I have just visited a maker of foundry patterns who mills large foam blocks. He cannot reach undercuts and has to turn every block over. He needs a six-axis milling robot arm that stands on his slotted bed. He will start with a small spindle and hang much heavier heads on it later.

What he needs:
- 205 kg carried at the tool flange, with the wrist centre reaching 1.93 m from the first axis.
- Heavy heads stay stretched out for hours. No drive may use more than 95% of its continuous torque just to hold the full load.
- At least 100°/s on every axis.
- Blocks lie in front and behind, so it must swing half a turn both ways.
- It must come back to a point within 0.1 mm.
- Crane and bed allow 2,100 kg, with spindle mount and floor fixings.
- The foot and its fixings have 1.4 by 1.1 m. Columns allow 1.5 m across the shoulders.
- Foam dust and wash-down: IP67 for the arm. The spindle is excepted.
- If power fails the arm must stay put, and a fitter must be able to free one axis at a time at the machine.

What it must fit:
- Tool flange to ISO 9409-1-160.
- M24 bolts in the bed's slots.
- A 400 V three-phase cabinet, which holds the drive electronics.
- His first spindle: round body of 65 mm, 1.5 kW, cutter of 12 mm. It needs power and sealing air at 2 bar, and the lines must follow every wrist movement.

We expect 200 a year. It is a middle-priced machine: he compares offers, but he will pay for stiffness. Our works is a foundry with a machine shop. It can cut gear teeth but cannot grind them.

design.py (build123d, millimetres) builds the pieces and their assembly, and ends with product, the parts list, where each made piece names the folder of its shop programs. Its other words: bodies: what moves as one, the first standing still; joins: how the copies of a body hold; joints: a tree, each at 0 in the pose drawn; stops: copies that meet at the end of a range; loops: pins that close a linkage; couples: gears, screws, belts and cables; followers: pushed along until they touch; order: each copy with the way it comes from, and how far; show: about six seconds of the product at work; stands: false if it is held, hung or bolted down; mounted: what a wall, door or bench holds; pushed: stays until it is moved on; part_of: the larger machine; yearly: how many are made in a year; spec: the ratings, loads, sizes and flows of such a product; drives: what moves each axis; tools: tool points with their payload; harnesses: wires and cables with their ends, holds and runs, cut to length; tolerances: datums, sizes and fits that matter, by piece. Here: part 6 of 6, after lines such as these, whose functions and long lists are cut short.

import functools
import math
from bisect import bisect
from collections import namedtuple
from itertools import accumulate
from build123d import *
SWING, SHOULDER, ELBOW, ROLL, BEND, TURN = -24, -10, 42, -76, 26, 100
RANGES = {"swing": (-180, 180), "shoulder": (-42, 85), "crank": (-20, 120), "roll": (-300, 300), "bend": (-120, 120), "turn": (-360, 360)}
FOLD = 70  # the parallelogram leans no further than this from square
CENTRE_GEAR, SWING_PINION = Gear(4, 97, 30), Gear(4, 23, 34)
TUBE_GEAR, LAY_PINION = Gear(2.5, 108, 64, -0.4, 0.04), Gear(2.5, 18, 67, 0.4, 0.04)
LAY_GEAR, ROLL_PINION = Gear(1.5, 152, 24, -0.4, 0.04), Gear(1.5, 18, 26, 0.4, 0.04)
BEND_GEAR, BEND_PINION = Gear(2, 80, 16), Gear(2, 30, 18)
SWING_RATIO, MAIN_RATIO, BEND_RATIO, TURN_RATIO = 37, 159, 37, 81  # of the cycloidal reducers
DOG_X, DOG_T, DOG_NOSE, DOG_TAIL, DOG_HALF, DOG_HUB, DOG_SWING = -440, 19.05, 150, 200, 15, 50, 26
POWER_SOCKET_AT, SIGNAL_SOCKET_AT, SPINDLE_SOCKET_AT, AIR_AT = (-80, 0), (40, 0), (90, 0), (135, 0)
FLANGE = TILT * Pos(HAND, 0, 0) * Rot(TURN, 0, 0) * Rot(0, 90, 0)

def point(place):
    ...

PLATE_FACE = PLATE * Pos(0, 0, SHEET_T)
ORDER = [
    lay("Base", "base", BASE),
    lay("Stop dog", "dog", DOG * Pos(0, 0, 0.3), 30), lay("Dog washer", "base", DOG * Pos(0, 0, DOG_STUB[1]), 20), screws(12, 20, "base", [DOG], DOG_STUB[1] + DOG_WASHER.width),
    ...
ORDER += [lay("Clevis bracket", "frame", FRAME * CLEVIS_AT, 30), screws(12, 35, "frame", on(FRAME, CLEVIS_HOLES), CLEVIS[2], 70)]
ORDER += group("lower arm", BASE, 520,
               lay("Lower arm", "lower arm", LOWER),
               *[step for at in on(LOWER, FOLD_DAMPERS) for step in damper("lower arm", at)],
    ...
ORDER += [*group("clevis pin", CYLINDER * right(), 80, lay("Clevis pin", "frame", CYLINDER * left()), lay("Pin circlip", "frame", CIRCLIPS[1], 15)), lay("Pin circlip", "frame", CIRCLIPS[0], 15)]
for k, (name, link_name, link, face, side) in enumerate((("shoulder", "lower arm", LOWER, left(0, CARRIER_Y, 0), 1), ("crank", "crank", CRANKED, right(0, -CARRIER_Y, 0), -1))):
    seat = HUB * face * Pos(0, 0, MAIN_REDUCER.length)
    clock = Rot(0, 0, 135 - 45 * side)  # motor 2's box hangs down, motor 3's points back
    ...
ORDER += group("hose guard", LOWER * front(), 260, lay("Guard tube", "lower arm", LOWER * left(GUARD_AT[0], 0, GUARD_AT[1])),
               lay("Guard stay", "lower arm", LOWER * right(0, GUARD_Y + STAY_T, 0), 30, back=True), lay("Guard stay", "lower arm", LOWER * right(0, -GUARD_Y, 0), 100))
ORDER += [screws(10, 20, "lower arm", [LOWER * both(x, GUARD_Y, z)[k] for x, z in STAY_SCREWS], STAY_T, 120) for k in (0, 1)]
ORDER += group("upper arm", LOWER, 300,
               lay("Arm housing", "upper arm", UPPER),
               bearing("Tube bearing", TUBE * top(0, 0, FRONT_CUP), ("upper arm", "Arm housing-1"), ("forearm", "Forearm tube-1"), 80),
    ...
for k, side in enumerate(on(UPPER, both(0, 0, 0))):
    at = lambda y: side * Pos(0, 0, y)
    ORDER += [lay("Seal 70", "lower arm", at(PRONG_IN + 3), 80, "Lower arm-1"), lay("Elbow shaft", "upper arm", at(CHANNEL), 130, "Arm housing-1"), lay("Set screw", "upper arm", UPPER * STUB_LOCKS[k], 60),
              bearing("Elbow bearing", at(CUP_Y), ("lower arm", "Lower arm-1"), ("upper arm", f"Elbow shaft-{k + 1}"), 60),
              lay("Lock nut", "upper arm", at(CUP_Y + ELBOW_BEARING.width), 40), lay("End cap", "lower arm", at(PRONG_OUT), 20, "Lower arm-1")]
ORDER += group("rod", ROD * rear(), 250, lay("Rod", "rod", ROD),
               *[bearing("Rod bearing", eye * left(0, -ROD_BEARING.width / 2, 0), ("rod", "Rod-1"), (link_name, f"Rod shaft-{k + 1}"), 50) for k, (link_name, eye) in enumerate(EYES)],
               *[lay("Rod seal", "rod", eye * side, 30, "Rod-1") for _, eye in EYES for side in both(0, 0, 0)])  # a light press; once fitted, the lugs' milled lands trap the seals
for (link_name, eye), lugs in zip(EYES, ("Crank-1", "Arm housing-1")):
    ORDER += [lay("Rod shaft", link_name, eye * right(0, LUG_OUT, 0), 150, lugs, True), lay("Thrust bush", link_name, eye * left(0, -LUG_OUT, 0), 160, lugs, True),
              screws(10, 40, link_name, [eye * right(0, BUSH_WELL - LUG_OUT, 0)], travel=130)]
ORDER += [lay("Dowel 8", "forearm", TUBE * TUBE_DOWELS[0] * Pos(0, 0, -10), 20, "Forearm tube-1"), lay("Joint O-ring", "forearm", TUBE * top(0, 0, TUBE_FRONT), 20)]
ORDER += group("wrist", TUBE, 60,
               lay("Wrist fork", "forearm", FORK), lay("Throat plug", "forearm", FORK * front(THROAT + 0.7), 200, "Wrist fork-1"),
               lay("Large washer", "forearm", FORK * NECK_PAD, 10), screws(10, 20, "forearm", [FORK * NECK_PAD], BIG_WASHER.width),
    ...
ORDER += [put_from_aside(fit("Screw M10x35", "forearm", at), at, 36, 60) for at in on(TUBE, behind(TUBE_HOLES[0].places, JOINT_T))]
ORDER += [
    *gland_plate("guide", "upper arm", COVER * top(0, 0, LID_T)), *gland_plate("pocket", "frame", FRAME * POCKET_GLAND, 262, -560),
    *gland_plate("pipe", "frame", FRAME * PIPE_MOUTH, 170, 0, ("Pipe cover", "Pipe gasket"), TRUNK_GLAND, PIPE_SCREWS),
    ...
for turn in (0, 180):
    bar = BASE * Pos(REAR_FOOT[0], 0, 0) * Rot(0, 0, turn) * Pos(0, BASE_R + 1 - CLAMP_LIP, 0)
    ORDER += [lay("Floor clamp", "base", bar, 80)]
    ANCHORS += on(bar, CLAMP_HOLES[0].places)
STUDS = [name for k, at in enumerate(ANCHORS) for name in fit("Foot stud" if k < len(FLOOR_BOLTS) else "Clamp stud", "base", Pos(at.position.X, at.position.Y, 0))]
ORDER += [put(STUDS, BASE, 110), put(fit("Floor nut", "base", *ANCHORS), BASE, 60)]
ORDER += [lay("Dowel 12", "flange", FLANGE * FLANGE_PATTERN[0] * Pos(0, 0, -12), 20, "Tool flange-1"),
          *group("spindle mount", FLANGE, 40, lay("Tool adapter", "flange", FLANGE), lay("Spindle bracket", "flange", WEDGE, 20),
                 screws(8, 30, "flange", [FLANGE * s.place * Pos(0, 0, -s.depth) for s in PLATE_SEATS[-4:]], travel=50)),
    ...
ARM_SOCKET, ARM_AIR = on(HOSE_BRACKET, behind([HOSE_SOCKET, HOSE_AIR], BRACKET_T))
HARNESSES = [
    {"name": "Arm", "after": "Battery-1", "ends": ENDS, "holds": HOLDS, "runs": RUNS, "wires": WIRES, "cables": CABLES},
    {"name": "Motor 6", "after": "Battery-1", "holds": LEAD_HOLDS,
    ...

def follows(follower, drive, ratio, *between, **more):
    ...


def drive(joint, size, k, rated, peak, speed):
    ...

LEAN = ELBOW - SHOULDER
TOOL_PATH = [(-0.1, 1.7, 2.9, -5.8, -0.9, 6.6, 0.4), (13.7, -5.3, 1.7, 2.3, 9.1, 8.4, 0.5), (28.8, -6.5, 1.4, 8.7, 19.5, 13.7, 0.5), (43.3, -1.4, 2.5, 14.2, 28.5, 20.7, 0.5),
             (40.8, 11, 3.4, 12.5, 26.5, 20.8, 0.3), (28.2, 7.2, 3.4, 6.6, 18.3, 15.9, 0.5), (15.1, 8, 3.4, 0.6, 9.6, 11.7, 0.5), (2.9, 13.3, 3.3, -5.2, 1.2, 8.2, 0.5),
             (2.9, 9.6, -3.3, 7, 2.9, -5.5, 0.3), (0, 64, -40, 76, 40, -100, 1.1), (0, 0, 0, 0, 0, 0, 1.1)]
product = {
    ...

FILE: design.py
    "couples": [
        follows("centre gear", "swing", -SWING_RATIO, "Swing reducer input-1", "Swing reducer carrier-1", unit=True),
        follows("swing rotor", "centre gear", -CENTRE_GEAR.teeth / SWING_PINION.teeth, "Main motor pinion-1", "Centre gear-1"),
        follows("shoulder rotor", "shoulder", MAIN_RATIO, "Main reducer input-1", "Main reducer carrier-1", unit=True),
        follows("crank rotor", "crank", MAIN_RATIO, "Main reducer input-2", "Main reducer carrier-2", unit=True),
        follows("lay shaft", "roll", -TUBE_GEAR.teeth / LAY_PINION.teeth, "Lay shaft-1", "Tube gear-1"),
        follows("roll rotor", "lay shaft", -LAY_GEAR.teeth / ROLL_PINION.teeth, "Roll motor rotor-1", "Lay gear-1"),
        follows("wrist gear", "bend", BEND_RATIO, "Bend reducer input-1", "Bend reducer carrier-1", unit=True),
        follows("idler", "wrist gear", -1, "Idler gear-1", "Wrist gear-1"),
        follows("bend rotor", "idler", -BEND_GEAR.teeth / BEND_PINION.teeth, "Bend motor pinion-1", "Idler gear-1"),
        follows("turn rotor", "turn", TURN_RATIO, "Turn reducer input-1", "Turn reducer carrier-1", unit=True),
    ],
    "followers": [{"joint": "dog", "between": ["Stop dog-1", "Stop pin-1"], "pushed": True}],
    "stops": [*[{"joint": "dog", "at": s * DOG_SWING, "between": ["Stop dog-1", f"Screw M20x20-{k + 1}"]} for k, s in enumerate((1, -1))],
              *[{"joint": joint, "at": at, "between": list(pair)} for joint, at, *pair in (
                  ("shoulder", RANGES["shoulder"][0] - SHOULDER, "Lower arm-1", "Buffer plate-2"), ("shoulder", RANGES["shoulder"][1] - SHOULDER, "Lower arm-1", "Buffer plate-1"),
                  ("crank", RANGES["crank"][0] - ELBOW, "Rod-1", "Buffer plate-3"), ("crank", RANGES["crank"][1] - ELBOW, "Crank-1", "Damper-1"),
                  ("elbow", FOLD - LEAN, "Crank-1", "Damper-2"), ("elbow", -FOLD - LEAN, "Rod-1", "Damper-3"))]],
    # motor torque x ratio x efficiency: 35 x 156 x 0.82, 35 x 159 x 0.85, 24 x 50.7 x 0.97, 14 x 98.7 x 0.85, 9 x 81 x 0.85; peaks are 2.5 times that
    "drives": [drive("swing", "Main", 1, 4470, 11100, 130), drive("shoulder", "Main", 2, 4730, 11800, 130), drive("crank", "Main", 3, 4730, 11800, 130),
               drive("roll", "Roll", 1, 1180, 2950, 150), drive("bend", "Bend", 1, 1175, 2930, 120), drive("turn", "Turn", 1, 620, 1550, 190),
               {"joint": "spindle", "by": ["Spindle body-1", "Spindle shaft-1"], "rated": 0.6, "peak": 1, "speed": 144000, "brake": False}],
    "tools": [{"on": "Tool flange-1", "at": point(FLANGE), "payload_kg": 205}],
    "tolerances": {"together": [["Arm housing", "Gear cover"]]},
    "harnesses": HARNESSES,
    "order": ORDER,
    "show": [{"move": {**dict(zip(RANGES, angles)), "spindle": 720 * (k + 1)}, "seconds": seconds, "steady": seconds < 1} for k, (*angles, seconds) in enumerate(TOOL_PATH)],
    "stands": False,
    "mounted": ["Base-1", *STUDS],
    "part_of": "milling cell with a slotted bed",
    "spec": {"grams": 1730000 + 42000,  # the robot, and the spindle mount, hose guard and floor clamps drawn with it
             "volts": 400, "ip": 67, "flows": [{"of": "air", "bar": 2, "in": point(PLATE_FACE * Pos(*AIR_AT, 10)), "out": point(ARM_AIR * Pos(0, 0, 10)), "bore": 4}]},
}
